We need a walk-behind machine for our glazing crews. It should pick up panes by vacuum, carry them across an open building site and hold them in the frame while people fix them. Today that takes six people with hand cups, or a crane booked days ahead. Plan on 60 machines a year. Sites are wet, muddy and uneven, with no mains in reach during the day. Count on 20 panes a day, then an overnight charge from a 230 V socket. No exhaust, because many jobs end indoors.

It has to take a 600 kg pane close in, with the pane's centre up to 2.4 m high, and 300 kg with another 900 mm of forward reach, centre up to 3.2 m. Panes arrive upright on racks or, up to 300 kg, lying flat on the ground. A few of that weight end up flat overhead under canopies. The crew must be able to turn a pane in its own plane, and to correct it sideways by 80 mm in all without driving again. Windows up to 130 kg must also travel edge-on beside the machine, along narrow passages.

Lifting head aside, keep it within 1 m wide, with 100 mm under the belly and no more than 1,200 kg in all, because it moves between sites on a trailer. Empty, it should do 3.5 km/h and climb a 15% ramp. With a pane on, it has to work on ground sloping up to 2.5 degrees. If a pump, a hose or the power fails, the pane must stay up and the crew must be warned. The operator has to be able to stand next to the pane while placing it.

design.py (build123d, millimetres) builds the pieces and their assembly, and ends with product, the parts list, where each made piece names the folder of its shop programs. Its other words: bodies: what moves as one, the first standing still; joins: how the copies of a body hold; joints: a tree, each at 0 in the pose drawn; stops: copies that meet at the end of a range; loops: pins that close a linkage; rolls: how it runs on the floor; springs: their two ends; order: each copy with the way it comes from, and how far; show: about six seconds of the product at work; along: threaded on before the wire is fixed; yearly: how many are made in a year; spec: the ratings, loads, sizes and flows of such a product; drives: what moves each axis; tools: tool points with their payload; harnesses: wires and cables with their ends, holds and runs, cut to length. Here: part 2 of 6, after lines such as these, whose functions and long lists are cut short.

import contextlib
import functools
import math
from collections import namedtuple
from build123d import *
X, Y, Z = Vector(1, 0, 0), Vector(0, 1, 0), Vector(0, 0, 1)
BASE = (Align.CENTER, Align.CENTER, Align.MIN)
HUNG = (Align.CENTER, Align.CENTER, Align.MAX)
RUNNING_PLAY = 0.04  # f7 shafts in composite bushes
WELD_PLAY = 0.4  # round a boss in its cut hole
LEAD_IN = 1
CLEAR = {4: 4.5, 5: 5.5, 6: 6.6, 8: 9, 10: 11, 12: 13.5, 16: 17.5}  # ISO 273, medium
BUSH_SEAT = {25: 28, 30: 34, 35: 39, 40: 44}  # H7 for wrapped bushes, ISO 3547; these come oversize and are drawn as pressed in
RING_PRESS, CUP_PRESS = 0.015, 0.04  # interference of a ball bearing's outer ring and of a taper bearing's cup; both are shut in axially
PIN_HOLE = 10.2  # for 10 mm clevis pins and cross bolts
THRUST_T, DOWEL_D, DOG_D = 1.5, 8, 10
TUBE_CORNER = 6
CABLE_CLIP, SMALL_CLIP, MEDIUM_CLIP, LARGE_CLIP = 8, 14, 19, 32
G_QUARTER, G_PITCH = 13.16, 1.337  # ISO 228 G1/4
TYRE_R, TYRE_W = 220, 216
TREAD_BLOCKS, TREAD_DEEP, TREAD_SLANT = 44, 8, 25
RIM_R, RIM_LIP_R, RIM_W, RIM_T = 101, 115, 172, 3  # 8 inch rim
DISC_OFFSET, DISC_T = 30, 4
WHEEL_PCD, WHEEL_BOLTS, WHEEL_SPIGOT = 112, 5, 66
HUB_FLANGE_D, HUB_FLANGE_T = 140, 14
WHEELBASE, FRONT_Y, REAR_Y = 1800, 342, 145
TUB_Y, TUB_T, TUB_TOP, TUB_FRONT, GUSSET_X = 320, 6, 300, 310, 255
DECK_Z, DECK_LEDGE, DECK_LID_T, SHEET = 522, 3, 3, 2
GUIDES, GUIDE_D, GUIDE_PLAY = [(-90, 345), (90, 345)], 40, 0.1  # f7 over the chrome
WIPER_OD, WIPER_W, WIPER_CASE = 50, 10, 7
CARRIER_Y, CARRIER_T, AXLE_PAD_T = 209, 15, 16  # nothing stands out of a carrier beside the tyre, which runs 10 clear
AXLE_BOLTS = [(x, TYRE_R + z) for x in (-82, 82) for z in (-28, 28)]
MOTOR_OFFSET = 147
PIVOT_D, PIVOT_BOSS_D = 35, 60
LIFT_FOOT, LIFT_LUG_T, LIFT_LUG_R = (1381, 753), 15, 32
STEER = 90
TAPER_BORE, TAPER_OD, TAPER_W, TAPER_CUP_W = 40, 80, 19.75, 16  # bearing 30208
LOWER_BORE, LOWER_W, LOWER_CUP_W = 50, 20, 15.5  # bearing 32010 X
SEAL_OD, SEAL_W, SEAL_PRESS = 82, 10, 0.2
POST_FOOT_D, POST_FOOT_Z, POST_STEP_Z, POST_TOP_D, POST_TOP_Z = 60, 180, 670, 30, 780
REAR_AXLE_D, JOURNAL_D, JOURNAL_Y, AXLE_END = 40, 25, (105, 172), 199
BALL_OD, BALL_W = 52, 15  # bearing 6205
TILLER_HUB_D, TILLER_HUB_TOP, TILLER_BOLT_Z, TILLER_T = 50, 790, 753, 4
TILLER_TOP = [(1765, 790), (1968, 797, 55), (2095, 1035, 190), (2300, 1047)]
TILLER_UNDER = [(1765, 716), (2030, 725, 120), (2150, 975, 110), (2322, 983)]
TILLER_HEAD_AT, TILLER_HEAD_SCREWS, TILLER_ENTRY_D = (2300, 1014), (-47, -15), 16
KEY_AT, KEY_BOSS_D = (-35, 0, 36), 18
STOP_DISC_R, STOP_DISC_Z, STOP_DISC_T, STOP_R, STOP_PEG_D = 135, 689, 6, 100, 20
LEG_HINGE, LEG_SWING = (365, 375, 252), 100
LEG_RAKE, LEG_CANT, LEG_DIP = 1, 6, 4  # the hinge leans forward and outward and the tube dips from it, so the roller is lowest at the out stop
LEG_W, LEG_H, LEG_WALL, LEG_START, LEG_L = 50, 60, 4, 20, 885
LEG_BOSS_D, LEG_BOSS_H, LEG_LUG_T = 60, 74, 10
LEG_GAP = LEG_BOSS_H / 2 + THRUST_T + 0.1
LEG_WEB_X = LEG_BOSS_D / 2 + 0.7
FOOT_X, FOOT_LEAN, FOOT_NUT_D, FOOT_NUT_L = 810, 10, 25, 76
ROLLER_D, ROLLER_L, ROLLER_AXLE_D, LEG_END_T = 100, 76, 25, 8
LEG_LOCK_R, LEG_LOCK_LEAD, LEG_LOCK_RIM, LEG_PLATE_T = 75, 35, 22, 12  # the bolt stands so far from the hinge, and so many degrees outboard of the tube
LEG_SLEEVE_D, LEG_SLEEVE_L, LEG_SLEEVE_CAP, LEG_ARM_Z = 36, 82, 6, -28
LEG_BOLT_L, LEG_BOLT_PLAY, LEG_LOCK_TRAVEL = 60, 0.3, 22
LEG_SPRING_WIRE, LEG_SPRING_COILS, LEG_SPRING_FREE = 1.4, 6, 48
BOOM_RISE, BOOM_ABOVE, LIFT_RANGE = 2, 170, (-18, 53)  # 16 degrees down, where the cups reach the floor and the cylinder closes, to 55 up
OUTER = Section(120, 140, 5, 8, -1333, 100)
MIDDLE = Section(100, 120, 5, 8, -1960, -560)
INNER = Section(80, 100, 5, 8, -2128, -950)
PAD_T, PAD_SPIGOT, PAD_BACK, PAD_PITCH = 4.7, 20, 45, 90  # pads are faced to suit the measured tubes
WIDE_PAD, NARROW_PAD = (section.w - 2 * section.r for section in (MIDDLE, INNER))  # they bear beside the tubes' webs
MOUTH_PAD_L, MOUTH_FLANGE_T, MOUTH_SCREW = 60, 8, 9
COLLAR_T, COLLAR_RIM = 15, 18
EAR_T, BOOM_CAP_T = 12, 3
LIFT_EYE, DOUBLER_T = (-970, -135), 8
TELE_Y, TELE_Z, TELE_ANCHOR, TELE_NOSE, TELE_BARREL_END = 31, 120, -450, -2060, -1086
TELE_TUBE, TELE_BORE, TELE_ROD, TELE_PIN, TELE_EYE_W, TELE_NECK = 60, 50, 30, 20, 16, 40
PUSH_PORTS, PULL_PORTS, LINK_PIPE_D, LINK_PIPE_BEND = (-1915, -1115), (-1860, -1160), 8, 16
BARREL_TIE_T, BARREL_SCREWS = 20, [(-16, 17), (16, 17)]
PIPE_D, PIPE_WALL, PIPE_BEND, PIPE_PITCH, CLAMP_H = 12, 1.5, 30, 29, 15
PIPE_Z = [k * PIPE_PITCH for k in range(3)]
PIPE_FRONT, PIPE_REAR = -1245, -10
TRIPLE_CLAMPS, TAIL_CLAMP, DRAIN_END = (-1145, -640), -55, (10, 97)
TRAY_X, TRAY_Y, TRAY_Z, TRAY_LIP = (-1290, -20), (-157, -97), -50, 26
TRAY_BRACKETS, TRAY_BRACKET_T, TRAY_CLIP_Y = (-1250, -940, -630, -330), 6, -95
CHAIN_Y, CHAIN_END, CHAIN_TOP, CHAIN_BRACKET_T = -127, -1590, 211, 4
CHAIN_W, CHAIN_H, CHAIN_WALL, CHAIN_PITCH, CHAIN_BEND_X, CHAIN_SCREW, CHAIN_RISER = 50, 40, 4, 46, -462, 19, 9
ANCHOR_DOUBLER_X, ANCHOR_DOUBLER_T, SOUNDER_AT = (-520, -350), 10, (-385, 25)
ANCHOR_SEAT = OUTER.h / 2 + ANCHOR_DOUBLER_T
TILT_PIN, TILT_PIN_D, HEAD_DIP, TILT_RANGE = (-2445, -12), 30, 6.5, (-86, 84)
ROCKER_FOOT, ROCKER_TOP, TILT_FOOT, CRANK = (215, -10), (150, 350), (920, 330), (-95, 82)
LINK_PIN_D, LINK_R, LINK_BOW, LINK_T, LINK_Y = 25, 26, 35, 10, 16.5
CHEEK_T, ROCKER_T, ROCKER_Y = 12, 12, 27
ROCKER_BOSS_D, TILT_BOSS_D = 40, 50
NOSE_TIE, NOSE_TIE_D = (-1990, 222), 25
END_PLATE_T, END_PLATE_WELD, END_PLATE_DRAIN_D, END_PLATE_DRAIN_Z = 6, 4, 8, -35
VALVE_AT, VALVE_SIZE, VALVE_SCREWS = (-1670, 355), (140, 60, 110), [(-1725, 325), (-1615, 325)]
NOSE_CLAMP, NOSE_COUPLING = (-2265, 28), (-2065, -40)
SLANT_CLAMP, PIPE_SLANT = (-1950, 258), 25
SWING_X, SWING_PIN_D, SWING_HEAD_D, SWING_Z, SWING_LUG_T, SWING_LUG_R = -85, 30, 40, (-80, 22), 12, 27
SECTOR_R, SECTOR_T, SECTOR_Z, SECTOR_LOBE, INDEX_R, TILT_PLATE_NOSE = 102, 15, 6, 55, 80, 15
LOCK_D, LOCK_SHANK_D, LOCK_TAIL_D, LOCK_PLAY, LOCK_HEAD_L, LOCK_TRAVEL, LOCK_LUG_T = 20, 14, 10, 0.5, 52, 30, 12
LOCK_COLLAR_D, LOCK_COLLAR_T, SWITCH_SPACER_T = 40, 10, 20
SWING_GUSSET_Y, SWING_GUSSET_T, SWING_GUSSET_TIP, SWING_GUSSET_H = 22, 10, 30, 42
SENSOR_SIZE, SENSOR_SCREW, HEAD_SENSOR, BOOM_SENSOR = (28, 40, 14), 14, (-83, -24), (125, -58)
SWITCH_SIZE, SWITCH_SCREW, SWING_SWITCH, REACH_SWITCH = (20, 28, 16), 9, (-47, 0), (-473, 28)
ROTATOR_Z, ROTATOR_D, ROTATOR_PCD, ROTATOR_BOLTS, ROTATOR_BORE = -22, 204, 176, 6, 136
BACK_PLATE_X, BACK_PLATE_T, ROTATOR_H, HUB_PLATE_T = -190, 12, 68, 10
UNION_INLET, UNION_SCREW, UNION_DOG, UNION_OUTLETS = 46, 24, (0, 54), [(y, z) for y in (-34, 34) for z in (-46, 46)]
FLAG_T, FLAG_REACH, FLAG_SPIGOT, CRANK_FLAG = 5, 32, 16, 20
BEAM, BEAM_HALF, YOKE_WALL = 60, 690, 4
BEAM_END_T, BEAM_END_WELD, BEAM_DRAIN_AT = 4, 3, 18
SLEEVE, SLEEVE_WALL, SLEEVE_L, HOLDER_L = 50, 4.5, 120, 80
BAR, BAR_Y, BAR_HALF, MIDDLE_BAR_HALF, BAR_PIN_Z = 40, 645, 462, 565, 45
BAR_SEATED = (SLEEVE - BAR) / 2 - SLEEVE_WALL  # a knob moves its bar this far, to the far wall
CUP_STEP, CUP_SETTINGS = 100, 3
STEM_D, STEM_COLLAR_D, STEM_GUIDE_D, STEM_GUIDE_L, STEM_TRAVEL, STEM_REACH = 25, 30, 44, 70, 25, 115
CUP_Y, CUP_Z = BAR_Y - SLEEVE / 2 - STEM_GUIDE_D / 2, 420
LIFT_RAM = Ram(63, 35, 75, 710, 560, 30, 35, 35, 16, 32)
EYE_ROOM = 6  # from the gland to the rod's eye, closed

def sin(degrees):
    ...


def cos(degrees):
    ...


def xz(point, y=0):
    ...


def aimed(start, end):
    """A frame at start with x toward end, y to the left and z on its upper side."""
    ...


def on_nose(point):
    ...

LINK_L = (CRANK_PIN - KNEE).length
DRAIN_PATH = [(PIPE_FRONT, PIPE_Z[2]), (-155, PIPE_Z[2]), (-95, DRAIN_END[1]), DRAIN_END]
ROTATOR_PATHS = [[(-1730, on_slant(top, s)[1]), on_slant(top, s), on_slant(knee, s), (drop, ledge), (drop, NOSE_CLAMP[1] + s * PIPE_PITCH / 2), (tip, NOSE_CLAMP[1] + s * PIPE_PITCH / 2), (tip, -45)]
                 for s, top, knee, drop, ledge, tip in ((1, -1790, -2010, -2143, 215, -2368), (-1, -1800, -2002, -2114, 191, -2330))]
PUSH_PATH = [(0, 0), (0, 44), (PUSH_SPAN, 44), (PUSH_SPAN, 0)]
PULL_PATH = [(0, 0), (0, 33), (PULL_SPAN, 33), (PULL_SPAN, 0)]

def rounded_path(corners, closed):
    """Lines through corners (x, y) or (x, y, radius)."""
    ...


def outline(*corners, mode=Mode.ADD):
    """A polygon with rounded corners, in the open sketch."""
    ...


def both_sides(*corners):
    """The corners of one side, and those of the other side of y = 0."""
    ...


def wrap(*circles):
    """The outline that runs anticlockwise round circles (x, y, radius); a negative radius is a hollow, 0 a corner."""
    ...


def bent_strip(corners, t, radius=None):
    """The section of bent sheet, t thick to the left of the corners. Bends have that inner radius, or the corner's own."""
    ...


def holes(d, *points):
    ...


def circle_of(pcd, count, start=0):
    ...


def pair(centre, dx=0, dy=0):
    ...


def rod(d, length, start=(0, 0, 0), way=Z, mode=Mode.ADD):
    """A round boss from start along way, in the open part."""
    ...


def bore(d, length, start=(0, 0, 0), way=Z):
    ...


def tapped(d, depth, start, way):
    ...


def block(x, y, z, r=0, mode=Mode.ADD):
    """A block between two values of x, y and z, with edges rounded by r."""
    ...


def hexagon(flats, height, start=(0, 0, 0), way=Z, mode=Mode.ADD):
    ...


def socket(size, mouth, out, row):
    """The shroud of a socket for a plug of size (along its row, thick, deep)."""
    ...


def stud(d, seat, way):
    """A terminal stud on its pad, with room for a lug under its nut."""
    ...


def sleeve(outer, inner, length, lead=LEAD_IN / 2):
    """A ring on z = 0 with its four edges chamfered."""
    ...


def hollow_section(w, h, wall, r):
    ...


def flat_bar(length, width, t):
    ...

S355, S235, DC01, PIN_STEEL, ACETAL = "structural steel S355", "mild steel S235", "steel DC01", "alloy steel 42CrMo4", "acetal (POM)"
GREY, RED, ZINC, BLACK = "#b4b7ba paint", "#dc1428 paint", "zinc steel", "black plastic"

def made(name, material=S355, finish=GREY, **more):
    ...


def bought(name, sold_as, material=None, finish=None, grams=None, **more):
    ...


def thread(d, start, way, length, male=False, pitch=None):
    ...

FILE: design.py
@made("Rear axle", finish=ZINC)
def make_rear_axle():
    with BuildPart() as axle:
        Cylinder(8, 2 * AXLE_END)  # M16 at both ends
        Cylinder(JOURNAL_D / 2, 2 * (JOURNAL_Y[1] - 1))
        chamfer(axle.edges().filter_by(GeomType.CIRCLE).filter_by(lambda e: e.radius > 10 or abs(e.arc_center.Z) > JOURNAL_Y[1]), LEAD_IN)
        Cylinder(16, 2 * JOURNAL_Y[0])
        Cylinder(REAR_AXLE_D / 2, 2 * (JOURNAL_Y[0] - 6))
    return axle.part


HUB_Y = (JOURNAL_Y[0] - 2, REAR_Y + DISC_OFFSET + 8)


@made("Rear hub", "steel C45", ZINC)
def make_rear_hub():
    length = HUB_Y[1] - HUB_Y[0]
    with BuildPart() as hub:
        rod(WHEEL_SPIGOT - 0.2, length)
        rod(HUB_FLANGE_D, HUB_FLANGE_T, (0, 0, REAR_Y + DISC_OFFSET - HUB_Y[0]), -Z)
        bore(BALL_OD - 6, length)
        bore(BALL_OD - RING_PRESS, JOURNAL_Y[0] + BALL_W - HUB_Y[0])
        bore(BALL_OD - RING_PRESS, HUB_Y[1] - JOURNAL_Y[1] + BALL_W, (0, 0, length), -Z)
        ends = hub.edges().filter_by(GeomType.CIRCLE).group_by(Axis.Z)
        chamfer(ends[0] + ends[-1], LEAD_IN)
        for point in circle_of(WHEEL_PCD, WHEEL_BOLTS):
            bore(12, length, (*point, 0))
    return hub.part


@made("Hub spacer", S235, ZINC)
def make_hub_spacer():
    return sleeve(32, JOURNAL_D + 0.5, JOURNAL_Y[1] - JOURNAL_Y[0] - 2 * BALL_W)


@made("Tiller hub")
def make_tiller_hub():
    with BuildPart() as hub:
        add(sleeve(TILLER_HUB_D, POST_TOP_D, TILLER_HUB_TOP - POST_STEP_Z))
        bore(PIN_HOLE, TILLER_HUB_D, (0, -TILLER_HUB_D / 2, TILLER_BOLT_Z - POST_STEP_Z), Y)
    return hub.part


@made("Steering disc")
def make_steering_disc():
    with BuildPart() as disc:
        with BuildSketch():
            Circle(STOP_DISC_R)
            split(bisect_by=Plane.YZ.offset(-STOP_R))
            holes(TILLER_HUB_D + WELD_PLAY, (0, 0))
            SlotArc(Edge.make_circle(STOP_R, start_angle=0.5 - STEER, end_angle=STEER - 0.5), STOP_PEG_D + 2, mode=Mode.SUBTRACT)  # its ends stop the steering
        extrude(amount=STOP_DISC_T)
    return disc.part


@made("Tiller cheek", S235)
def make_tiller_cheek():
    with BuildPart() as cheek:
        with BuildSketch(Plane.XZ):
            outline(*TILLER_UNDER, *reversed(TILLER_TOP))
            holes(CLEAR[10], (WHEELBASE, TILLER_BOLT_Z))
            holes(CLEAR[8], *[(TILLER_HEAD_AT[0] + x, TILLER_HEAD_AT[1]) for x in TILLER_HEAD_SCREWS])
        extrude(amount=TILLER_T / 2, both=True)
    return cheek.part


def tiller_strip(line, t):
    (x0, z0), (x1, z1, _), start = line[0], line[1], WHEELBASE + TILLER_HUB_D / 2 + 0.5
    with BuildPart() as strip:
        with BuildSketch(Plane.XZ):
            bent_strip([(start, z0 + (z1 - z0) * (start - x0) / (x1 - x0)), *line[1:]], t)
        extrude(amount=TILLER_HUB_D / 2, both=True)
    return strip.part


TILLER_ENTRY = aimed(xz(TILLER_TOP[1]), xz(TILLER_TOP[0])) * Pos(120, 0, -SHEET)


@made("Tiller top", DC01)
def make_tiller_top():
    with BuildPart() as top:
        add(tiller_strip(TILLER_TOP, -SHEET))
        with Locations(TILLER_ENTRY):
            Cylinder(TILLER_ENTRY_D / 2, 4 * SHEET, mode=Mode.SUBTRACT)
        with BuildSketch(Plane(aimed(xz(TILLER_TOP[-1]), xz(TILLER_TOP[-2])))):  # the key switch slides in here
            SlotCenterToCenter(-2 * KEY_AT[0], KEY_BOSS_D + 2)
        extrude(amount=2 * SHEET, both=True, mode=Mode.SUBTRACT)
    return top.part


@made("Tiller underside", DC01)
def make_tiller_underside():
    return tiller_strip(TILLER_UNDER, SHEET)


# Legs: x along the folded leg, y toward the tub, z along the hinge


LEG_LOCKS = [(LEG_LOCK_R * cos(LEG_LOCK_LEAD + turn), -LEG_LOCK_R * sin(LEG_LOCK_LEAD + turn)) for turn in (0, LEG_SWING)]  # folded and out
LEG_SWITCH = (LEG_LOCKS[1][0], LEG_LOCKS[1][1] + (LOCK_D + SWITCH_SIZE[0]) / 2 + 2)
LEG_SPRING_L = LEG_SLEEVE_L - LEG_SLEEVE_CAP - LEG_BOLT_L + LEG_LOCK_TRAVEL


def lug_reach(under):
    return (LEG_HINGE[1] - TUB_Y + under * sin(LEG_CANT)) / cos(LEG_CANT)


@made("Upper leg lug")
def make_upper_leg_lug():
    reach = lug_reach(LEG_GAP)
    with BuildPart() as lug:
        with BuildSketch():
            outline((-46, -36, 15), (45, -36, 30), (64, 20, 10), (64, reach), (-46, reach))
            holes(LINK_PIN_D, (0, 0))
        extrude(amount=LEG_LUG_T / 2, both=True)
    return lug.part


@made("Lower leg lug")
def make_lower_leg_lug():  # between its two holes the lock bolt rides on it
    reach, (folded, out) = lug_reach(-LEG_GAP - LEG_LUG_T), LEG_LOCKS
    front, rear, edge = out[0] - LEG_LOCK_RIM, folded[0] + LEG_LOCK_RIM, out[1] - LEG_LOCK_RIM
    with BuildPart() as lug:
        with BuildSketch():
            outline((front, edge, LEG_LOCK_RIM), (rear, edge, 30), (rear, reach), (-50, reach), (front, -10, 30))
            holes(LINK_PIN_D, (0, 0))
            holes(8, (FLAG_REACH, 0))
            holes(LOCK_D + LOCK_PLAY, *LEG_LOCKS)
            holes(4, *pair(LEG_SWITCH, SWITCH_SCREW))
        extrude(amount=LEG_LUG_T / 2, both=True)
    return lug.part


@made("Leg lock plate")
def make_leg_lock_plate():  # its edge stops the leg when swung out; the lock's arm passes under it
    edge, over_arm = (LEG_WEB_X * sin(LEG_SWING) - LEG_W / 2) / cos(LEG_SWING) + 0.3, LEG_ARM_Z + LEG_PLATE_T + 6
    with BuildPart() as plate:
        with BuildSketch(Plane.YZ):
            outline((edge, over_arm), (14, over_arm, 4), (14, -LEG_GAP), (44, -LEG_GAP), (44, LEG_GAP), (edge, LEG_GAP))
        extrude(amount=LEG_PLATE_T / 2, both=True)
    return plate.part


@made("Leg stop")
def make_leg_stop():
    return flat_bar(26, 2 * LEG_GAP, LEG_LUG_T)


@made("Leg boss")
def make_leg_boss():
    return sleeve(LEG_BOSS_D, BUSH_SEAT[LINK_PIN_D], LEG_BOSS_H)


@made("Leg lock arm")
def make_leg_lock_arm():  # ties the lock's sleeve to the boss and the tube
    with BuildPart() as arm:
        with BuildSketch():
            wrap((0, 0, LEG_BOSS_D / 2 - 2), (*LEG_LOCKS[0], LEG_SLEEVE_D / 2 + 10), (125, -LEG_W / 2, 6))
            split(bisect_by=Plane.XZ.offset(LEG_W / 2))
            holes(LEG_BOSS_D, (0, 0))
            with Locations((LEG_LOCKS[0][0], LEG_LOCKS[0][1] / 2)):
                SlotCenterToCenter(-LEG_LOCKS[0][1], LEG_SLEEVE_D + WELD_PLAY, rotation=90, mode=Mode.SUBTRACT)
        extrude(amount=LEG_PLATE_T / 2, both=True)
    return arm.part


@made("Leg lock sleeve")
def make_leg_lock_sleeve():
    with BuildPart() as guide:
        Cylinder(LEG_SLEEVE_D / 2, LEG_SLEEVE_L, align=BASE)
        bore(LOCK_D, LEG_SLEEVE_L - LEG_SLEEVE_CAP)
        chamfer(guide.edges().filter_by(GeomType.CIRCLE).group_by(Axis.Z)[0], LEAD_IN / 2)
        chamfer(guide.edges().filter_by(GeomType.CIRCLE).group_by(Axis.Z)[-1], LEAD_IN)
        bore(CLEAR[LOCK_TAIL_D], LEG_SLEEVE_L)
    return guide.part


def lock_bolt(play, head, room, travel, wall):
    """Its shank ends the pull. room: from its head to the wall that its tail passes."""
    with BuildPart() as bolt:
        rod(LOCK_D - play, head)
        chamfer(bolt.edges().filter_by(GeomType.CIRCLE).sort_by(Axis.Z)[-1], 2)
        rod(LOCK_SHANK_D, room - travel, way=-Z)
        rod(LOCK_TAIL_D, room + wall + 12, way=-Z)  # ends in M10
        chamfer(bolt.edges().filter_by(GeomType.CIRCLE).sort_by(Axis.Z)[0], LEAD_IN)
    return bolt.part


@made("Leg lock bolt", PIN_STEEL, ZINC)
def make_leg_lock_bolt():  # it bears the drive's peak pull at the roller with 150 MPa of shear
    return lock_bolt(LEG_BOLT_PLAY, LEG_BOLT_L, LEG_SPRING_L, LEG_LOCK_TRAVEL, LEG_SLEEVE_CAP)


@made("Leg lock spring", "stainless spring steel 301", "stainless steel")
def make_leg_lock_spring():
    return sleeve(LOCK_SPRING_D, LOCK_SPRING_D - 2 * LEG_SPRING_WIRE, LEG_SPRING_L, 0)


FOOT = Pos(FOOT_X, 0, 0) * Rot(0, -FOOT_LEAN, 0)


@made("Leg tube")
def make_leg_tube():
    with BuildPart() as tube:
        with BuildSketch(Plane.YZ.offset(LEG_START)):
            hollow_section(LEG_W, LEG_H, LEG_WALL, TUBE_CORNER)
        extrude(amount=LEG_L - LEG_START)
        Cylinder(LEG_BOSS_D / 2, 2 * LEG_H, rotation=(0, -LEG_DIP, 0), mode=Mode.SUBTRACT)
        with Locations(FOOT):
            Cylinder(FOOT_NUT_D / 2, 2 * LEG_H, mode=Mode.SUBTRACT)
    return tube.part


@made("Foot nut", threads=[thread(16, (0, 0, 0), Z, 30)])
def make_foot_nut():
    with BuildPart() as nut:
        Cylinder(FOOT_NUT_D / 2, FOOT_NUT_L, align=BASE)
        chamfer(nut.edges().filter_by(GeomType.CIRCLE), LEAD_IN / 2)
        bore(16, FOOT_NUT_L)  # M16
        bore(17, FOOT_NUT_L - 30, (0, 0, FOOT_NUT_L), -Z)
    return nut.part


@made("Leg end")
def make_leg_end():
    with BuildPart() as end:
        with BuildSketch():
            RectangleRounded(LEG_W - 2, LEG_H - 2, 5)
            holes(ROLLER_AXLE_D + WELD_PLAY, (0, 0))
        extrude(amount=LEG_END_T)
    return end.part


ROLLER_RECESS = 10
ROLLER_AXLE_L = LEG_END_T + ROLLER_L - ROLLER_RECESS + 1


@made("Roller axle")
def make_roller_axle():
    with BuildPart() as axle:
        Cylinder(ROLLER_AXLE_D / 2, ROLLER_AXLE_L, align=BASE)
        chamfer(axle.edges().filter_by(GeomType.CIRCLE), LEAD_IN)
        tapped(10, 20, (0, 0, ROLLER_AXLE_L), -Z)
    return axle.part


@made("Leg roller", ACETAL, "#efe8cf plastic")
def make_leg_roller():
    with BuildPart() as roller:
        Cylinder(ROLLER_D / 2, ROLLER_L, align=BASE)
        fillet(roller.edges().filter_by(GeomType.CIRCLE), 12)
        bore(ROLLER_AXLE_D + 0.5, ROLLER_L)
        bore(34, ROLLER_RECESS, (0, 0, ROLLER_L), -Z)
    return roller.part


# Pins


def flag_pin(d, length):
    with BuildPart() as pin:
        Cylinder((d - RUNNING_PLAY) / 2, length, align=HUNG)
        chamfer(pin.edges().filter_by(GeomType.CIRCLE).sort_by(Axis.Z)[0], LEAD_IN)
        Cylinder(FLAG_SPIGOT / 2, FLAG_T + 2, align=BASE)
    return pin.part


@made("Pin flag", finish=ZINC)
def make_pin_flag():
    with BuildPart() as flag:
        with BuildSketch():
            wrap((0, 0, 21), (FLAG_REACH, 0, 11))
            holes(FLAG_SPIGOT + WELD_PLAY, (0, 0))
            holes(CLEAR[8], (FLAG_REACH, 0))
        extrude(amount=FLAG_T)
    return flag.part


PIVOT_GRIP = OUTER.w + 2 * EAR_T
LIFT_GRIP = LIFT_RAM.eye_w + 1 + 2 * LIFT_LUG_T
NOSE_GRIP = INNER.w + 2 * CHEEK_T
ROCKER_GRIP = 2 * (ROCKER_Y + ROCKER_T)
ANCHOR_GRIP = TELE_EYE_W + 1 + 2 * LINK_T
LEG_GRIP = 2 * (LEG_GAP + LEG_LUG_T)


@made("Pivot pin", PIN_STEEL, ZINC)
def make_pivot_pin():
    return flag_pin(PIVOT_D, PIVOT_GRIP)


@made("Lift pin", PIN_STEEL, ZINC)
def make_lift_pin():
    return flag_pin(LIFT_RAM.pin, LIFT_GRIP)


@made("Tilt pin", PIN_STEEL, ZINC)
def make_tilt_pin():
    return flag_pin(TILT_PIN_D, NOSE_GRIP)


@made("Nose pin", PIN_STEEL, ZINC)
def make_nose_pin():
    return flag_pin(LINK_PIN_D, NOSE_GRIP)


@made("Link pin", PIN_STEEL, ZINC)
def make_link_pin():
    return flag_pin(LINK_PIN_D, ROCKER_GRIP)


@made("Leg pin", PIN_STEEL, ZINC)
def make_leg_pin():
    return flag_pin(LINK_PIN_D, LEG_GRIP)


@made("Anchor pin", PIN_STEEL, ZINC)
def make_anchor_pin():
    return flag_pin(TELE_PIN, ANCHOR_GRIP)


@made("Telescope pin", PIN_STEEL, ZINC)
def make_telescope_pin():
    return flag_pin(TELE_PIN, NOSE_GRIP)


# Boom


def boom_tube(section):
    with BuildPart() as tube:
        with BuildSketch(Plane.YZ.offset(section.front)):
            hollow_section(*section[:4])
        extrude(amount=section.rear - section.front)
    return tube.part


def round_tube(section, x, off=0):
    """The middle of each of the tube's four faces, and the way out of it."""
    return [(X * x + out * (size / 2 + off), out) for out, size in ((Z, section.h), (-Z, section.h), (Y, section.w), (-Y, section.w))]


CLAMP_SCREWS = [(x, PIPE_Z[1] + s * PIPE_PITCH / 2) for x in TRIPLE_CLAMPS for s in (-1, 1)] + [(TAIL_CLAMP, PIPE_Z[0] + PIPE_PITCH / 2)]


@made("Outer boom")
def make_outer_boom():
    with BuildPart() as boom:
        add(boom_tube(OUTER))
        for point in CLAMP_SCREWS:
            bore(6, OUTER.wall, xz(point, -OUTER.w / 2), Y)
    return boom.part


def tail_seats(section):
    """One pad on each face, and a second on the loaded top."""
    return round_tube(section, section.rear - PAD_BACK) + round_tube(section, section.rear - PAD_BACK - PAD_PITCH)[:1]


def sliding_boom(section):
    with BuildPart() as boom:
        add(boom_tube(section))
        for point, out in tail_seats(section):
            bore(PAD_SPIGOT, section.wall, point, -out)
    return boom.part


@made("Middle boom")
def make_middle_boom():
    return sliding_boom(MIDDLE)


@made("Inner boom")
def make_inner_boom():
    return sliding_boom(INNER)


@made("Inner boom end")
def make_inner_boom_end():  # welded all round, it keeps the tube square when a swung pane twists the nose
    with BuildPart() as plate:
        with BuildSketch(Plane.YZ):
            RectangleRounded(INNER.w - 2 * END_PLATE_WELD, INNER.h - 2 * END_PLATE_WELD, INNER.r - END_PLATE_WELD)
            holes(END_PLATE_DRAIN_D, (0, END_PLATE_DRAIN_Z))
        extrude(amount=-END_PLATE_T)
    return plate.part


def collar_face(section):
    w, h = section.w - 2 * section.wall, section.h - 2 * section.wall
    RectangleRounded(w + 2 * COLLAR_RIM, h + 2 * COLLAR_RIM, 10)
    RectangleRounded(w, h, 3, mode=Mode.SUBTRACT)
    holes(6, *[(p.Y, p.Z) for p, _ in round_tube(section, 0, MOUTH_SCREW - section.wall)])


@made("Outer collar")
def make_outer_collar():
    with BuildPart() as collar:
        with BuildSketch(Plane.YZ):
            collar_face(OUTER)
        extrude(amount=-COLLAR_T)
    return collar.part


@made("Middle collar")
def make_middle_collar():
    half = MIDDLE.w / 2 - MIDDLE.wall + COLLAR_RIM
    with BuildPart() as collar:
        with BuildSketch(Plane.YZ):
            outline((-half, 0), (half, 0), (half, TELE_Z + 30, 4), (-half, TELE_Z + 30, 4))
            collar_face(MIDDLE)
            with Locations(*pair((0, TELE_Z + 30), TELE_Y)):
                SlotCenterToCenter(60, TELE_NECK + 0.5, rotation=90, mode=Mode.SUBTRACT)  # saddles for the cylinders' necks
        extrude(amount=-COLLAR_T)
    return collar.part


@made("Boom cap", S235)
def make_boom_cap():
    with BuildPart() as cap:
        with BuildSketch(Plane.YZ):
            RectangleRounded(OUTER.w - 4, OUTER.h - 4, OUTER.r)
            holes(12, (0, -50))  # breather
        extrude(amount=BOOM_CAP_T)
    return cap.part


@made("Boom ear")
def make_boom_ear():
    with BuildPart() as ear:
        with BuildSketch(Plane.XZ):
            outline((-300, -26, 5), (-300, -OUTER.h / 2, 10), (-55, -245, 70), (85, -245, 70), (85, -26, 5))
            holes(PIVOT_D, (0, -BOOM_ABOVE))
            holes(8, (0, FLAG_REACH - BOOM_ABOVE))
            holes(6, (-40, -70 - clip_reach(MEDIUM_CLIP)))
        extrude(amount=EAR_T / 2, both=True)
    return ear.part


@made("Lift doubler")
def make_lift_doubler():
    return flat_bar(200, OUTER.w - 2 * OUTER.r, DOUBLER_T)


@made("Lift eye lug")
def make_lift_eye_lug():
    top = -OUTER.h / 2 - DOUBLER_T
    with BuildPart() as lug:
        with BuildSketch(Plane.XZ):
            wrap((*LIFT_EYE, 40), (LIFT_EYE[0] + 75, top, 0), (LIFT_EYE[0] - 55, top, 0))
            holes(LIFT_RAM.pin, LIFT_EYE)
            holes(8, (LIFT_EYE[0], LIFT_EYE[1] + FLAG_REACH))
        extrude(amount=LIFT_LUG_T / 2, both=True)
    return lug.part


@made("Anchor doubler")
def make_anchor_doubler():
    with BuildPart() as doubler:
        with BuildSketch():
            outline(*both_sides(*[(x, OUTER.w / 2 - OUTER.r + 2, 5) for x in ANCHOR_DOUBLER_X]))
            holes(10, SOUNDER_AT)
            holes(4, *pair(REACH_SWITCH, dy=SWITCH_SCREW))
        extrude(amount=ANCHOR_DOUBLER_T)
    return doubler.part


@made("Anchor lug")
def make_anchor_lug():
    with BuildPart() as lug:
        with BuildSketch(Plane.XZ):
            outline((TELE_ANCHOR - 28, ANCHOR_SEAT), (TELE_ANCHOR + 60, ANCHOR_SEAT), (TELE_ANCHOR + 42, TELE_Z + 28, 12), (TELE_ANCHOR - 28, TELE_Z + 28, 12))
            holes(TELE_PIN, (TELE_ANCHOR, TELE_Z))
            holes(8, (TELE_ANCHOR + FLAG_REACH, TELE_Z))
        extrude(amount=LINK_T / 2, both=True)
    return lug.part


@made("Tray bracket")
def make_tray_bracket():
    with BuildPart() as bracket:
        with BuildSketch():
            outline((-18, -OUTER.w / 2), (-18, TRAY_Y[0] + 4, 4), (18, TRAY_Y[0] + 4, 4), (18, -OUTER.w / 2))
            holes(6, (0, TRAY_CLIP_Y + clip_reach(MEDIUM_CLIP)))
        extrude(amount=-TRAY_BRACKET_T)
    return bracket.part


@made("Chain tray", DC01)
def make_chain_tray():
    with BuildPart() as tray:
        with BuildSketch(Plane.YZ.offset(TRAY_X[0])):
            bent_strip([(TRAY_Y[0], TRAY_LIP), (TRAY_Y[0], 0), (TRAY_Y[1], 0), (TRAY_Y[1], TRAY_LIP)], SHEET, SHEET)
        extrude(amount=TRAY_X[1] - TRAY_X[0])
        for point in pair((TRAY_X[0] + 12, CHAIN_Y), dy=CHAIN_SCREW):
            bore(CLEAR[6], SHEET, (*point, 0))
    return tray.part


def tail_pad(d):
    with BuildPart() as pad:
        Cylinder(d / 2, PAD_T, align=BASE)
        chamfer(pad.edges().filter_by(GeomType.CIRCLE).sort_by(Axis.Z)[-1], LEAD_IN)
        Cylinder((PAD_SPIGOT - 0.3) / 2, 4.5, align=HUNG)
    return pad.part


@made("Middle tail pad", ACETAL, "white plastic")
def make_middle_tail_pad():
    return tail_pad(WIDE_PAD)


@made("Inner tail pad", ACETAL, "white plastic")
def make_inner_tail_pad():
    return tail_pad(NARROW_PAD)

def mouth_pad(width):
    with BuildPart() as pad:
        with BuildSketch(Plane.XZ):
            outline((-MOUTH_FLANGE_T, -PAD_T), (MOUTH_PAD_L, -PAD_T), (MOUTH_PAD_L, 0), (0, 0), (0, COLLAR_RIM), (-MOUTH_FLANGE_T, COLLAR_RIM))
        extrude(amount=width / 2, both=True)
        bore(CLEAR[6], MOUTH_FLANGE_T, (0, 0, MOUTH_SCREW), -X)
    return pad.part


@made("Outer mouth pad", ACETAL, "white plastic")
def make_outer_mouth_pad():
    return mouth_pad(WIDE_PAD)


@made("Middle mouth pad", ACETAL, "white plastic")
def make_middle_mouth_pad():
    return mouth_pad(NARROW_PAD)


@made("Barrel tie")
def make_barrel_tie():
    with BuildPart() as tie:
        with BuildSketch(Plane.YZ):
            RectangleRounded(2 * TELE_Y + TELE_TUBE + 10, TELE_TUBE + 10, 6)
            with Locations((-TELE_Y, -TELE_TUBE / 2)):
                SlotCenterToCenter(TELE_TUBE, TELE_ROD + 2, rotation=90, mode=Mode.SUBTRACT)
            holes(CLEAR[6], *[(s * TELE_Y + y, z) for s in (-1, 1) for y, z in BARREL_SCREWS])
        extrude(amount=BARREL_TIE_T)
    return tie.part


def pipe(corners, d=PIPE_D, radius=PIPE_BEND):
    path = Plane.XZ * rounded_path([corners[0], *[(*c, radius) for c in corners[1:-1]], corners[-1]], False)
    with BuildPart() as tube:
        with BuildSketch(Plane(origin=xz(corners[0]), z_dir=xz(corners[1]) - xz(corners[0]), x_dir=Y)):
            Circle(d / 2)
            holes(d - 2 * PIPE_WALL, (0, 0))
        sweep(path=path)
    return tube.part


@made("Boom pipe", S235, ZINC)
def make_boom_pipe():
    return sleeve(PIPE_D, PIPE_D - 2 * PIPE_WALL, PIPE_REAR - PIPE_FRONT, 0)


@made("Drain pipe", S235, ZINC)
def make_drain_pipe():
    return pipe(DRAIN_PATH)


@made("Outer rotator pipe", S235, ZINC)
def make_outer_rotator_pipe():
    return pipe(ROTATOR_PATHS[0])


@made("Inner rotator pipe", S235, ZINC)
def make_inner_rotator_pipe():
    return pipe(ROTATOR_PATHS[1])


@made("Push pipe", S235, ZINC)
def make_push_pipe():
    return pipe(PUSH_PATH, LINK_PIPE_D, LINK_PIPE_BEND)


@made("Pull pipe", S235, ZINC)
def make_pull_pipe():
    return pipe(PULL_PATH, LINK_PIPE_D, LINK_PIPE_BEND)


# Boom nose and tilt linkage


@made("Nose cheek")
def make_nose_cheek():
    rocker, foot = on_nose(ROCKER_FOOT), on_nose(TILT_FOOT)
    with BuildPart() as cheek:
        with BuildSketch(Plane.XZ):
            outline((TILT_PIN[0] - 45, TILT_PIN[1] - 46, 44), (-2020, -78, 10), (-2020, 198, 25), (-1760, foot[1] - 38, 60), (foot[0] + 33, foot[1] - 38, 38), (foot[0] + 33, foot[1] + 38, 38),
                    (-1770, foot[1] + 38, 60), (-2152, 226, 40), (-2152, 74, 30), (TILT_PIN[0] + 80, TILT_PIN[1] + 50, 100), (TILT_PIN[0] - 45, TILT_PIN[1] + 44, 44))
            holes(TILT_PIN_D, TILT_PIN, foot)
            holes(LINK_PIN_D, rocker)
            holes(TELE_PIN, (TELE_NOSE, TELE_Z))
            holes(8, (TILT_PIN[0] + FLAG_REACH, TILT_PIN[1]), (rocker[0], rocker[1] - FLAG_REACH), (foot[0] - FLAG_REACH, foot[1]), (TELE_NOSE, TELE_Z + FLAG_REACH), *VALVE_SCREWS)
            holes(6, NOSE_CLAMP, SLANT_CLAMP, NOSE_COUPLING)
        extrude(amount=CHEEK_T / 2, both=True)
    return cheek.part


@made("Nose tie")
def make_nose_tie():
    with BuildPart() as tie:
        Cylinder(NOSE_TIE_D / 2, INNER.w)
    return tie.part


CHAIN_SEAT = CHAIN_TOP + CHAIN_H / 2 + CHAIN_RISER


@made("Chain bracket", S235)
def make_chain_bracket():
    with BuildPart() as bracket:
        with BuildSketch(Plane.YZ):
            bent_strip([(-NOSE_GRIP / 2, 294), (-NOSE_GRIP / 2, CHAIN_SEAT), (CHAIN_Y - 35, CHAIN_SEAT)], -CHAIN_BRACKET_T, 5)
        extrude(amount=20, both=True)
        for point in pair((0, CHAIN_Y), dy=CHAIN_SCREW):
            bore(CLEAR[6], CHAIN_BRACKET_T, (*point, CHAIN_SEAT))
    return bracket.part


@made("Rocker", finish=ZINC)
def make_rocker():
    with BuildPart() as rocker:
        with BuildSketch(Plane.XZ):
            wrap((*ROCKER_FOOT, 32), (-60, 128, 300), (*ROCKER_TOP, 28), (-238, 116, -400))
            holes(ROCKER_BOSS_D + WELD_PLAY, ROCKER_FOOT)
            holes(LINK_PIN_D, ROCKER_TOP)
            holes(8, (ROCKER_TOP[0], ROCKER_TOP[1] - FLAG_REACH))
        extrude(amount=ROCKER_T / 2, both=True)
    return rocker.part


@made("Rocker boss", finish=ZINC)
def make_rocker_boss():
    return sleeve(ROCKER_BOSS_D, BUSH_SEAT[LINK_PIN_D], INNER.w - 1)


@made("Curved link", finish=ZINC)
def make_curved_link():
    with BuildPart() as link:
        with BuildSketch(Plane.XZ):
            wrap((0, 0, LINK_R), (LINK_L / 2, LINK_BOW - LINK_R - 450, -450), (LINK_L, 0, LINK_R), (LINK_L / 2 - 10, LINK_BOW + LINK_R + 16 - 250, 250))
            holes(BUSH_SEAT[LINK_PIN_D], (0, 0), (LINK_L, 0))
        extrude(amount=LINK_T / 2, both=True)
    return link.part


@made("Tilt plate", finish=ZINC)
def make_tilt_plate():
    front, seat, throat, throat_r = SWING_X - TILT_PLATE_NOSE, SWING_Z[0] + 2, (-77, 34), 24  # the throat clears the upper swing lug
    with BuildPart() as plate:
        with BuildSketch(Plane.XZ):
            wrap((front, seat, 0), (-5, seat + 40, 40), (0, 0, 42), (-28, 68, 58), (*CRANK, LINK_R), (*throat, -throat_r), (front, throat[1] - throat_r, 0))
            holes(TILT_BOSS_D + WELD_PLAY, (0, 0))
            holes(LINK_PIN_D, CRANK)
            holes(4, *pair(HEAD_SENSOR, dy=SENSOR_SCREW))
            holes(8, (CRANK[0] + FLAG_REACH * cos(CRANK_FLAG), CRANK[1] + FLAG_REACH * sin(CRANK_FLAG)))
        extrude(amount=ROCKER_T / 2, both=True)
    return plate.part


@made("Tilt boss", finish=ZINC)
def make_tilt_boss():
    return sleeve(TILT_BOSS_D, BUSH_SEAT[TILT_PIN_D], INNER.w - 1)


@made("Link spacer", S235, ZINC)
def make_link_spacer():
    return sleeve(40, 30, 2 * LINK_Y)


@made("Swing sleeve", finish=ZINC)
def make_swing_sleeve():
    return sleeve(2 * ROCKER_Y, BUSH_SEAT[SWING_PIN_D], SWING_Z[1] - SWING_Z[0])


SWING_REACH = SWING_X - BACK_PLATE_X
SWING_FORK = (SWING_Z[0] - 0.5 - SWING_LUG_T, SWING_Z[1] + 0.5 + SWING_LUG_T)
LOCK_AT = (-INDEX_R, 0)


@made("Swing sector", finish=ZINC)
def make_swing_sector():  # the rotator plate comes to rest on its lobes as the lock bolt meets a side hole
    lobe, plates, cheeks = SWING_REACH - 0.15, (ROCKER_GRIP + WELD_PLAY) / 2, NOSE_GRIP / 2 + 16
    with BuildPart() as sector:
        with BuildSketch():
            Circle(SECTOR_R)
            outline(*both_sides((-20, INDEX_R), (20, lobe, 30), (SECTOR_LOBE, lobe, 4)))
            outline(*both_sides((-TILT_PLATE_NOSE, plates), (28, plates), (28, cheeks, 8), (SECTOR_LOBE, cheeks), (SECTOR_LOBE, lobe), (SWING_REACH, lobe)), mode=Mode.SUBTRACT)
            holes(2 * ROCKER_Y + WELD_PLAY, (0, 0))
            holes(LOCK_D + LOCK_PLAY, (0, INDEX_R), LOCK_AT, (0, -INDEX_R))
        extrude(amount=SECTOR_T)
        for point in pair(SWING_SWITCH, dy=SWITCH_SCREW):
            tapped(4, 10.5, (*point, 0), Z)
    return sector.part


def swing_lug(root, lock_hole):
    """It widens to its root beyond the tilt plates."""
    with BuildPart() as lug:
        with BuildSketch():
            wrap((0, 0, SWING_LUG_R), *both_sides((-ROCKER_GRIP / 2, SWING_LUG_R + 30, -30), (-SWING_REACH, root / 2, 0)))
            holes(SWING_PIN_D, (0, 0))
            holes(lock_hole, LOCK_AT)
        extrude(amount=SWING_LUG_T)
    return lug.part


@made("Upper swing lug", finish=ZINC)
def make_upper_swing_lug():  # welded from above and at its ends, clear of the sector
    return swing_lug(120, LOCK_D)


@made("Swing gusset", finish=ZINC)
def make_swing_gusset():  # two of them, welded on both sides, take the upper lug's bending off the root of its weld
    with BuildPart() as gusset:
        with BuildSketch(Plane.XZ):
            outline((-SWING_GUSSET_TIP, 0), (-SWING_GUSSET_TIP, 4), (6 - SWING_REACH, SWING_GUSSET_H), (-SWING_REACH, SWING_GUSSET_H), (-SWING_REACH, 8), (8 - SWING_REACH, 0))
        extrude(amount=SWING_GUSSET_T / 2, both=True)
    return gusset.part


@made("Lower swing lug", finish=ZINC)
def make_lower_swing_lug():
    return swing_lug(60, LOCK_TAIL_D + LOCK_PLAY)


@made("Lock lug", finish=ZINC)
def make_lock_lug():  # with the upper swing lug it holds the lock bolt in double shear
    with BuildPart() as lug:
        with BuildSketch():
            wrap((*LOCK_AT, LOCK_D), *both_sides((-SWING_REACH, 32, 0)))
            holes(LOCK_D, LOCK_AT)
        extrude(amount=LOCK_LUG_T)
    return lug.part


LOCK_SPRING_L = SWING_FORK[1] - LOCK_HEAD_L - LOCK_COLLAR_T - SWING_FORK[0] - SWING_LUG_T
LOCK_SPRING_D, LOCK_SPRING_WIRE, LOCK_SPRING_COILS, LOCK_SPRING_FREE = 18, 1.6, 9, 65


@made("Lock bolt", PIN_STEEL, ZINC)
def make_lock_bolt():
    return lock_bolt(0.1, LOCK_HEAD_L, LOCK_COLLAR_T + LOCK_SPRING_L, LOCK_TRAVEL, SWING_LUG_T)


@made("Lock collar", S235, ZINC)
def make_lock_collar():  # the spring holds it under the bolt's head; it stands before the swing switch only when the bolt is home in the middle hole
    return sleeve(LOCK_COLLAR_D, LOCK_SHANK_D + 0.25, LOCK_COLLAR_T)


@made("Switch spacer", ACETAL, BLACK)
def make_switch_spacer():  # sets the swing switch below the lock lug, which it must not see
    with BuildPart() as spacer:
        with BuildSketch():
            RectangleRounded(SWITCH_SIZE[0], SWITCH_SIZE[1] + 6, 2)
            holes(CLEAR[4], *pair((0, 0), dy=SWITCH_SCREW))
        extrude(amount=SWITCH_SPACER_T)
    return spacer.part


@made("Lock spring", "stainless spring steel 301", "stainless steel")
def make_lock_spring():
    return sleeve(LOCK_SPRING_D, LOCK_SPRING_D - 2 * LOCK_SPRING_WIRE, LOCK_SPRING_L, 0)


@made("Swing pin", PIN_STEEL, ZINC)
def make_swing_pin():
    length = SWING_FORK[1] - SWING_FORK[0]
    with BuildPart() as pin:
        Cylinder((SWING_PIN_D - RUNNING_PLAY) / 2, length, align=BASE)
        chamfer(pin.edges().filter_by(GeomType.CIRCLE).sort_by(Axis.Z)[-1], LEAD_IN)
        Cylinder(SWING_HEAD_D / 2, 4, align=HUNG)
        tapped(12, 26, (0, 0, length), -Z)
    return pin.part


HOUSING_DOWELS, RING_DOWELS = (circle_of(ROTATOR_PCD, 2, start) for start in (30, 60))


@made("Rotator plate", finish=ZINC)
def make_rotator_plate():
    with BuildPart() as plate:
        with BuildSketch(Plane.YZ):
            Circle(ROTATOR_D / 2 + 3)
            holes(CLEAR[10], *circle_of(ROTATOR_PCD, ROTATOR_BOLTS))
            holes(18, *pair((0, 0), UNION_INLET))
            holes(CLEAR[8], *pair((0, 0), UNION_SCREW))
            holes(DOWEL_D, *HOUSING_DOWELS)
        extrude(amount=BACK_PLATE_T)
    return plate.part


# Yoke


@made("Hub plate", finish=ZINC)
def make_hub_plate():
    with BuildPart() as plate:
        with BuildSketch(Plane.YZ):
            Circle(ROTATOR_D / 2 + 3)
            holes(CLEAR[10], *circle_of(ROTATOR_PCD, ROTATOR_BOLTS, 30))
            holes(16, *UNION_OUTLETS)
            holes(DOWEL_D, *RING_DOWELS)
            with Locations(UNION_DOG):
                SlotOverall(16, DOG_D + 0.5, rotation=90, mode=Mode.SUBTRACT)  # turns the union's rotor
        extrude(amount=-HUB_PLATE_T)
    return plate.part


def square_tube(size, length, wall=YOKE_WALL):
    with BuildPart() as tube:
        with BuildSketch():
            hollow_section(size, size, wall, TUBE_CORNER)
        extrude(amount=length / 2, both=True)
    return tube.part


def pinned_bar(length, *stations):
    with BuildPart() as bar:
        add(square_tube(BAR, length))
        for z in stations:
            bore(PIN_HOLE, BAR, (-BAR / 2, 0, z), X)
    return bar.part


@made("Yoke beam", finish=ZINC)
def make_yoke_beam():
    return square_tube(BEAM, 2 * (BEAM_HALF - BEAM_END_T))


@made("Yoke beam end", finish=ZINC)
def make_yoke_beam_end():  # welded all round, it keeps the tube square when a cross bar twists it; one hole vents while the other drains
    with BuildPart() as plate:
        with BuildSketch():
            RectangleRounded(BEAM - 2 * BEAM_END_WELD, BEAM - 2 * BEAM_END_WELD, TUBE_CORNER - BEAM_END_WELD)
            holes(END_PLATE_DRAIN_D, *pair((0, 0), BEAM_DRAIN_AT, BEAM_DRAIN_AT))
        extrude(amount=BEAM_END_T)
    return plate.part


def bar_seat(length, station):
    """A star knob clamps the bar to the far wall, and a clevis pin, whose holes line up there, carries the load along it."""
    with BuildPart() as seat:
        add(square_tube(SLEEVE, length, SLEEVE_WALL))
        bore(PIN_HOLE, SLEEVE, (-SLEEVE / 2, -BAR_SEATED, station), X)
        bore(CLEAR[8], SLEEVE_WALL, (0, SLEEVE / 2, 0), -Y)
    return seat.part


@made("Bar sleeve", finish=ZINC)
def make_bar_sleeve():
    return bar_seat(SLEEVE_L, BAR_PIN_Z)


@made("Cross bar", finish=ZINC)
def make_cross_bar():
    return pinned_bar(2 * BAR_HALF, BAR_PIN_Z, *[s * (CUP_Z - k * CUP_STEP) for s in (-1, 1) for k in range(CUP_SETTINGS)])


@made("Middle bar", finish=ZINC)
def make_middle_bar():
    return pinned_bar(2 * MIDDLE_BAR_HALF, BAR_PIN_Z)


@made("Cup holder", finish=ZINC)
def make_cup_holder():
    return bar_seat(HOLDER_L, 0)


@made("Stem guide", finish=ZINC)
def make_stem_guide():
    return sleeve(STEM_GUIDE_D, BUSH_SEAT[STEM_D], STEM_GUIDE_L)


@made("Cup stem", PIN_STEEL, ZINC)
def make_cup_stem():
    with BuildPart() as stem:
        rod(16, STEM_GUIDE_L + STEM_REACH + 46, (0, 0, -20))  # M16 at both ends
        chamfer(stem.edges().filter_by(GeomType.CIRCLE), 1.5)
        rod(STEM_D - RUNNING_PLAY, STEM_REACH + STEM_GUIDE_L)
        rod(STEM_COLLAR_D, STEM_REACH - STEM_TRAVEL)
    return stem.part


SPRING_D, SPRING_WIRE, SPRING_COILS, SPRING_FREE = 44, 6.5, 6, 118  # 57 N/mm: it carries a quarter of the pane, face up, short of the stem's collar


@made("Cup spring", "spring steel", ZINC)
def make_cup_spring():
    return sleeve(SPRING_D, SPRING_D - 2 * SPRING_WIRE, STEM_REACH, 0)


# Bought: wheels and transaxle

WHEEL = "tubeless turf tyre 18 x 8.50-8, 10 ply, 680 kg at 40 km/h and 950 kg at 10 km/h, on its rim"


@bought("Tyre", WHEEL, "rubber NR", "black rubber", 5600)
def make_tyre():
    half, bead, run = TYRE_W / 2, RIM_W / 2, TYRE_W / 2 / cos(TREAD_SLANT)
    with BuildPart() as tyre:
        with BuildSketch(Plane.XZ):
            outline(*both_sides((RIM_R, bead), (RIM_LIP_R, bead), (150, half, 60), (TYRE_R - 6, half, 34), (TYRE_R, 35, 300)))
            with Locations(*[(TYRE_R, z) for z in (-60, -36, -12, 12, 36, 60)]):
                Rectangle(2 * TREAD_DEEP, 6, mode=Mode.SUBTRACT)
        revolve(axis=Axis.Z)
        with BuildSketch(Plane.XZ) as gap:
            outline((TYRE_R + 5, 0), (TYRE_R + 5, run + 8), (TYRE_R - 40, run + 8), (TYRE_R - 40, run - 6), (TYRE_R - TREAD_DEEP - 6, run - 36), (TYRE_R - TREAD_DEEP - 1, 0))
        groove = Rot(TREAD_SLANT, 0, 0) * extrude(gap.sketch, amount=4, both=True, mode=Mode.PRIVATE)
        chevron = (groove, groove.mirror(Plane.XY))
        add([Rot(0, 0, 180 * k / TREAD_BLOCKS) * chevron[k % 2] for k in range(2 * TREAD_BLOCKS)], mode=Mode.SUBTRACT)
    return tyre.part


@bought("Rim", WHEEL, "steel", "#c4c8cc paint", 3100)
def make_rim():
    bead, seat = RIM_W / 2, RIM_R - RIM_T
    with BuildPart() as rim:
        with BuildSketch(Plane.XZ):
            outline(*both_sides((RIM_R - 14, 42), (RIM_R, 56), (RIM_R, bead), (RIM_LIP_R, bead), (RIM_LIP_R, bead + 7, 3), (seat, bead + 4, 6), (seat, 58, 5), (seat - 14, 44, 5)))
            outline((WHEEL_SPIGOT / 2, DISC_OFFSET), (seat - 13, DISC_OFFSET), (seat - 13, DISC_OFFSET + DISC_T), (WHEEL_SPIGOT / 2, DISC_OFFSET + DISC_T))
            with Locations((HUB_FLANGE_D / 2 + 7, DISC_OFFSET + DISC_T / 2)):
                Circle(DISC_T + 1)  # stiffening bead
        revolve(axis=Axis.Z)
        for point in circle_of(WHEEL_PCD, WHEEL_BOLTS):
            bore(CLEAR[12], RIM_W, (*point, 0))
        rod(8, 30, (0, seat - 6, 50), Vector(0, -1, 1.5))  # valve
    return rim.part


TRANSAXLE = "transaxle with DC motor 24 V 2000 W 100 A 2400 rpm, 50:1 gearbox with differential, 20 N m spring brake, 1600 kg axle load"
AXLE_TUBE_END, FRONT_HUB_Y = FRONT_Y - 60, FRONT_Y - DISC_OFFSET - DISC_T
MOTOR_STUDS, BRAKE_SOCKET = [(MOTOR_OFFSET + 40, y, TYRE_R + 72) for y in (0, 36)], (MOTOR_OFFSET + 40, 75, TYRE_R + 72)


@bought("Transaxle", TRANSAXLE, "aluminium", "dark grey paint", 38000, threads=[thread(12, xz(p, s * CARRIER_Y), Y * -s, AXLE_PAD_T) for p in AXLE_BOLTS for s in (-1, 1)])
def make_transaxle():
    with BuildPart() as axle:
        with BuildSketch(Plane.XZ.offset(10)):
            wrap((0, TYRE_R, 92), (MOTOR_OFFSET, TYRE_R, 73))
        extrude(amount=80)  # gear case
        fillet(axle.edges().filter_by(Plane.XZ), 12)
        rod(56, 2 * AXLE_TUBE_END, (0, -AXLE_TUBE_END, TYRE_R), Y)
        rod(138, 205, (MOTOR_OFFSET, -25, TYRE_R), Y)  # motor
        rod(132, 55, (MOTOR_OFFSET, -90, TYRE_R), -Y)
        block((MOTOR_OFFSET + 20, MOTOR_OFFSET + 60), (-18, 55), (TYRE_R, TYRE_R + 66))
        for seat in MOTOR_STUDS:
            stud(8, seat, Z)
        socket((11, 16, 24), BRAKE_SOCKET, Z, Y)
        for s in (-1, 1):
            block((-100, 100), sorted((s * CARRIER_Y, s * (CARRIER_Y - AXLE_PAD_T))), (TYRE_R - 44, TYRE_R + 44))
            for point in AXLE_BOLTS:
                bore(12, AXLE_PAD_T, xz(point, s * CARRIER_Y), Y * -s)
            bore(30.1, AXLE_TUBE_END - 40, (0, s * AXLE_TUBE_END, TYRE_R), Y * -s)
            bore(46.1, 16.2, (0, s * (AXLE_TUBE_END - 9.9), TYRE_R), Y * -s)
    return axle.part


@bought("Half shaft", TRANSAXLE, "steel", ZINC, 3400, threads=[thread(12, (*p, 0), -Z, HUB_FLANGE_T) for p in circle_of(WHEEL_PCD, WHEEL_BOLTS)])
def make_half_shaft():
    with BuildPart() as shaft:
        rod(WHEEL_SPIGOT - 0.2, 14)
        chamfer(shaft.edges().filter_by(GeomType.CIRCLE).sort_by(Axis.Z)[-1], 3)
        hexagon(32, 28)
        rod(HUB_FLANGE_D, HUB_FLANGE_T, way=-Z)
        rod(30, FRONT_HUB_Y - 42, way=-Z)
        rod(46, 16, (0, 0, AXLE_TUBE_END - 10 - FRONT_HUB_Y), -Z)  # wheel bearing
        for point in circle_of(WHEEL_PCD, WHEEL_BOLTS):
            bore(12, HUB_FLANGE_T, (*point, 0), -Z)
    return shaft.part


@bought("Hub cap", "grease cap 52 mm, drive-in", "steel", ZINC, 40)
def make_hub_cap():
    with BuildPart() as cap:
        rod(BALL_OD + 0.15, 30)
        fillet(cap.edges().filter_by(GeomType.CIRCLE).sort_by(Axis.Z)[-1], 8)
        offset(amount=-1, openings=cap.faces().sort_by(Axis.Z)[0])
    return cap.part


# Bought: bearings and bushes


@bought("Wheel bearing inner", "BEARING 6205")
def make_wheel_bearing_inner():
    return sleeve(33.6, JOURNAL_D, BALL_W, 0)


@bought("Wheel bearing outer", "BEARING 6205")
def make_wheel_bearing_outer():
    return sleeve(BALL_OD, 33.7, BALL_W, 0.3)


TAPER_BEARING = "taper roller bearing 30208, 40 x 80 x 19.75"


@bought("Steering bearing cup", TAPER_BEARING, "bearing steel 100Cr6", "ground steel", 139)
def make_steering_bearing_cup():
    with BuildPart() as cup:
        with BuildSketch(Plane.XZ):
            outline((32.4, 0), (TAPER_OD / 2, 0, 1.5), (TAPER_OD / 2, TAPER_CUP_W), (36.4, TAPER_CUP_W))
        revolve(axis=Axis.Z)
    return cup.part


@bought("Steering bearing cone", TAPER_BEARING, "bearing steel 100Cr6", "ground steel", 281)
def make_steering_bearing_cone():
    with BuildPart() as cone:
        with BuildSketch(Plane.XZ):
            outline((TAPER_BORE / 2, 2), (32.86, 2), (36.11, 15), (28, 17), (28, TAPER_W), (TAPER_BORE / 2, TAPER_W, 1.5))
        revolve(axis=Axis.Z)
    return cone.part


LOWER_BEARING = "taper roller bearing 32010 X, 50 x 80 x 20"


@bought("Lower bearing cup", LOWER_BEARING, "bearing steel 100Cr6", "ground steel", 125)
def make_lower_bearing_cup():
    with BuildPart() as cup:
        with BuildSketch(Plane.XZ):
            outline((33.6, 0), (TAPER_OD / 2, 0, 1.2), (TAPER_OD / 2, LOWER_CUP_W), (37.94, LOWER_CUP_W))
        revolve(axis=Axis.Z)
    return cup.part


@bought("Lower bearing cone", LOWER_BEARING, "bearing steel 100Cr6", "ground steel", 255)
def make_lower_bearing_cone():
    with BuildPart() as cone:
        with BuildSketch(Plane.XZ):
            outline((LOWER_BORE / 2, 2), (34.12, 2), (37.76, 15), (31, 17), (31, LOWER_W), (LOWER_BORE / 2, LOWER_W, 1.2))
        revolve(axis=Axis.Z)
    return cone.part


def shaft_seal(d):
    """Its back lies on z = 0 and its lip points down, into the grease."""
    rim = (SEAL_OD + SEAL_PRESS) / 2
    with BuildPart() as seal:
        with BuildSketch(Plane.XZ):
            outline((d / 2 + 0.5, 0), (rim, 0), (rim, -SEAL_W), (rim - 2.5, -SEAL_W), (rim - 2.5, -3), (d / 2 + 3, -3), (d / 2 + 3, -8), (d / 2, -8), (d / 2, -6))
        revolve(axis=Axis.Z)
    return seal.part


@bought("Lower steering seal", "radial shaft seal with dust lip 60 x 82 x 10, DIN 3760 AS", "rubber NBR", "black rubber", 38)
def make_lower_steering_seal():
    return shaft_seal(POST_FOOT_D)


@bought("Upper steering seal", "radial shaft seal with dust lip 50 x 82 x 10, DIN 3760 AS", "rubber NBR", "black rubber", 45)
def make_upper_steering_seal():
    return shaft_seal(TILLER_HUB_D)


@bought("Guide wiper", "metal-cased rod wiper 40 x 50 x 7/10", "rubber NBR", "black rubber", 16)
def make_guide_wiper():
    rim, lip = (WIPER_OD + SEAL_PRESS) / 2, (GUIDE_D - GUIDE_PLAY) / 2
    with BuildPart() as wiper:
        with BuildSketch(Plane.XZ):
            outline((lip + 1.5, 0), (rim, 0), (rim, WIPER_CASE), (lip + 2.5, WIPER_CASE), (lip + 1, WIPER_W), (lip, WIPER_W), (lip, WIPER_W - 1), (lip + 1.5, WIPER_CASE - 2))
        revolve(axis=Axis.Z)
    return wiper.part


@bought("Thrust washer", "composite thrust washer 26 x 44 x 1.5, ISO 6525", "mild steel strip with sintered bronze and PTFE lining", "tin-plated steel", 11)
def make_thrust_washer():
    return sleeve(44, 26, THRUST_T, 0)


def composite_bush(name, d, outer, length):
    return bought(name, f"wrapped composite bush {d} x {outer} x {length}", "mild steel strip with sintered bronze and PTFE lining", "tin-plated steel", round((outer**2 - d**2) * length * 0.006))


@composite_bush("Guide bush", 40, 44, 40)
def make_guide_bush():
    return sleeve(44, GUIDE_D, 40, 0.3)


@composite_bush("Pivot bush", 35, 39, 30)
def make_pivot_bush():
    return sleeve(39, PIVOT_D, 30, 0.3)


@composite_bush("Head bush", 30, 34, 30)
def make_head_bush():
    return sleeve(34, TILT_PIN_D, 30, 0.3)


@composite_bush("Hinge bush", 25, 28, 20)
def make_hinge_bush():
    return sleeve(28, LINK_PIN_D, 20, 0.3)


@composite_bush("Link bush", 25, 28, 10)
def make_link_bush():
    return sleeve(28, LINK_PIN_D, LINK_T, 0.3)


RING_NUT_THREAD = [thread(40, (0, 0, 0), Z, 10, pitch=1.5)]


def slotted_nut():
    with BuildPart() as nut:
        add(sleeve(56, 40, 10, 0))
        with PolarLocations(28, 4, 45):
            Box(5, 6, 20, mode=Mode.SUBTRACT)
    return nut.part


@bought("Ring nut", "self-locking slotted nut GUK M40 x 1.5", "steel", ZINC, 90, threads=RING_NUT_THREAD)
def make_ring_nut():
    return slotted_nut()


# Bought: hydraulics


def ram_eye(ram, x, way):
    rod(2 * ram.pin - 4, ram.eye_w, (x, -ram.eye_w / 2, 0), Y)
    block(sorted((x, x + way * ram.neck)), (-ram.eye_w / 2, ram.eye_w / 2), (-0.7 * ram.pin, 0.7 * ram.pin))
    bore(ram.pin + 0.05, ram.eye_w, (x, -ram.eye_w / 2, 0), Y)


def ram_barrel(ram, side, outlet):
    """The barrel, with its rod-end port on that side, and the pipe to it from the holding valve's outlet."""
    front, r = ram.closed - ram.neck - EYE_ROOM, ram.tube / 2
    boss = X * (front - 55)
    run = boss + side * (r + 8) - Vector(outlet)
    with BuildPart() as barrel:
        rod(ram.tube, front - ram.neck, (ram.neck, 0, 0), X)
        chamfer(barrel.edges().filter_by(GeomType.CIRCLE), 3)
        ram_eye(ram, 0, 1)
        rod(20, r + 16, boss, side)
        rod(10, run.length, outlet, run)
        bore(ram.bore, ram.stroke + ram.piston, (ram.neck + ram.base, 0, 0), X)
        bore(ram.rod + 0.1, front, (ram.neck + ram.base, 0, 0), X)
    return barrel.part


def ram_rod(ram):
    tail = ram.neck + ram.base
    with BuildPart() as piston:
        rod(ram.bore - 0.1, ram.piston, (tail, 0, 0), X)
        rod(ram.rod, ram.closed - ram.neck - tail, (tail, 0, 0), X)
        ram_eye(ram, ram.closed, -1)
    return piston.part


LIFT_CYLINDER = "hydraulic cylinder 63/35 x 560 with load-holding valve and two G1/4 gauge ports, bushed eyes for 30 mm pins, 210 bar"
LIFT_PORTS = [(105, y, -82) for y in (-17, 17)]
SENSE_PORTS = [(x, 0, -82) for x in (144, 176)]  # gauge ports: the piston side ahead of the holding valve, and the rod side
LIFT_BLOCK_Y, LIFT_OUTLET = 29, (105, 0, -45.5)


@bought("Lift barrel", LIFT_CYLINDER, "steel", "#d5d8d8 paint", 10200, threads=[thread(G_QUARTER, port, Z, 13, pitch=G_PITCH) for port in SENSE_PORTS]
        + [thread(4, xz(p, -LIFT_BLOCK_Y), Y, 10) for p in pair(BOOM_SENSOR, dy=SENSOR_SCREW)])
def make_lift_barrel():
    with BuildPart() as barrel:
        add(ram_barrel(LIFT_RAM, -Z, LIFT_OUTLET))
        block((70, 190), (-LIFT_BLOCK_Y, LIFT_BLOCK_Y), (-82, -33), 2)  # load-holding valve
        hexagon(22, 40, (190, 0, -66), X)
        for port in SENSE_PORTS:
            bore(G_QUARTER, 13, port)
        for point in pair(BOOM_SENSOR, dy=SENSOR_SCREW):
            bore(4, 10, xz(point, -LIFT_BLOCK_Y), Y)
    return barrel.part


TRANSDUCER_L = 34


@bought("Load transducer", "pressure transducer 250 bar, 4 to 20 mA, G1/4, IP67, with cable", "stainless steel", "stainless steel", 70, threads=[thread(G_QUARTER, (0, 0, 0), -Z, 12, True, G_PITCH)])
def make_load_transducer():  # screwed into the cylinder's own block, so no hose stands under the held load
    with BuildPart() as transducer:
        rod(19, TRANSDUCER_L)
        chamfer(transducer.edges().filter_by(GeomType.CIRCLE).sort_by(Axis.Z)[-1], 3)
        hexagon(22, 9)
        rod(G_QUARTER, 12, way=-Z)
    return transducer.part
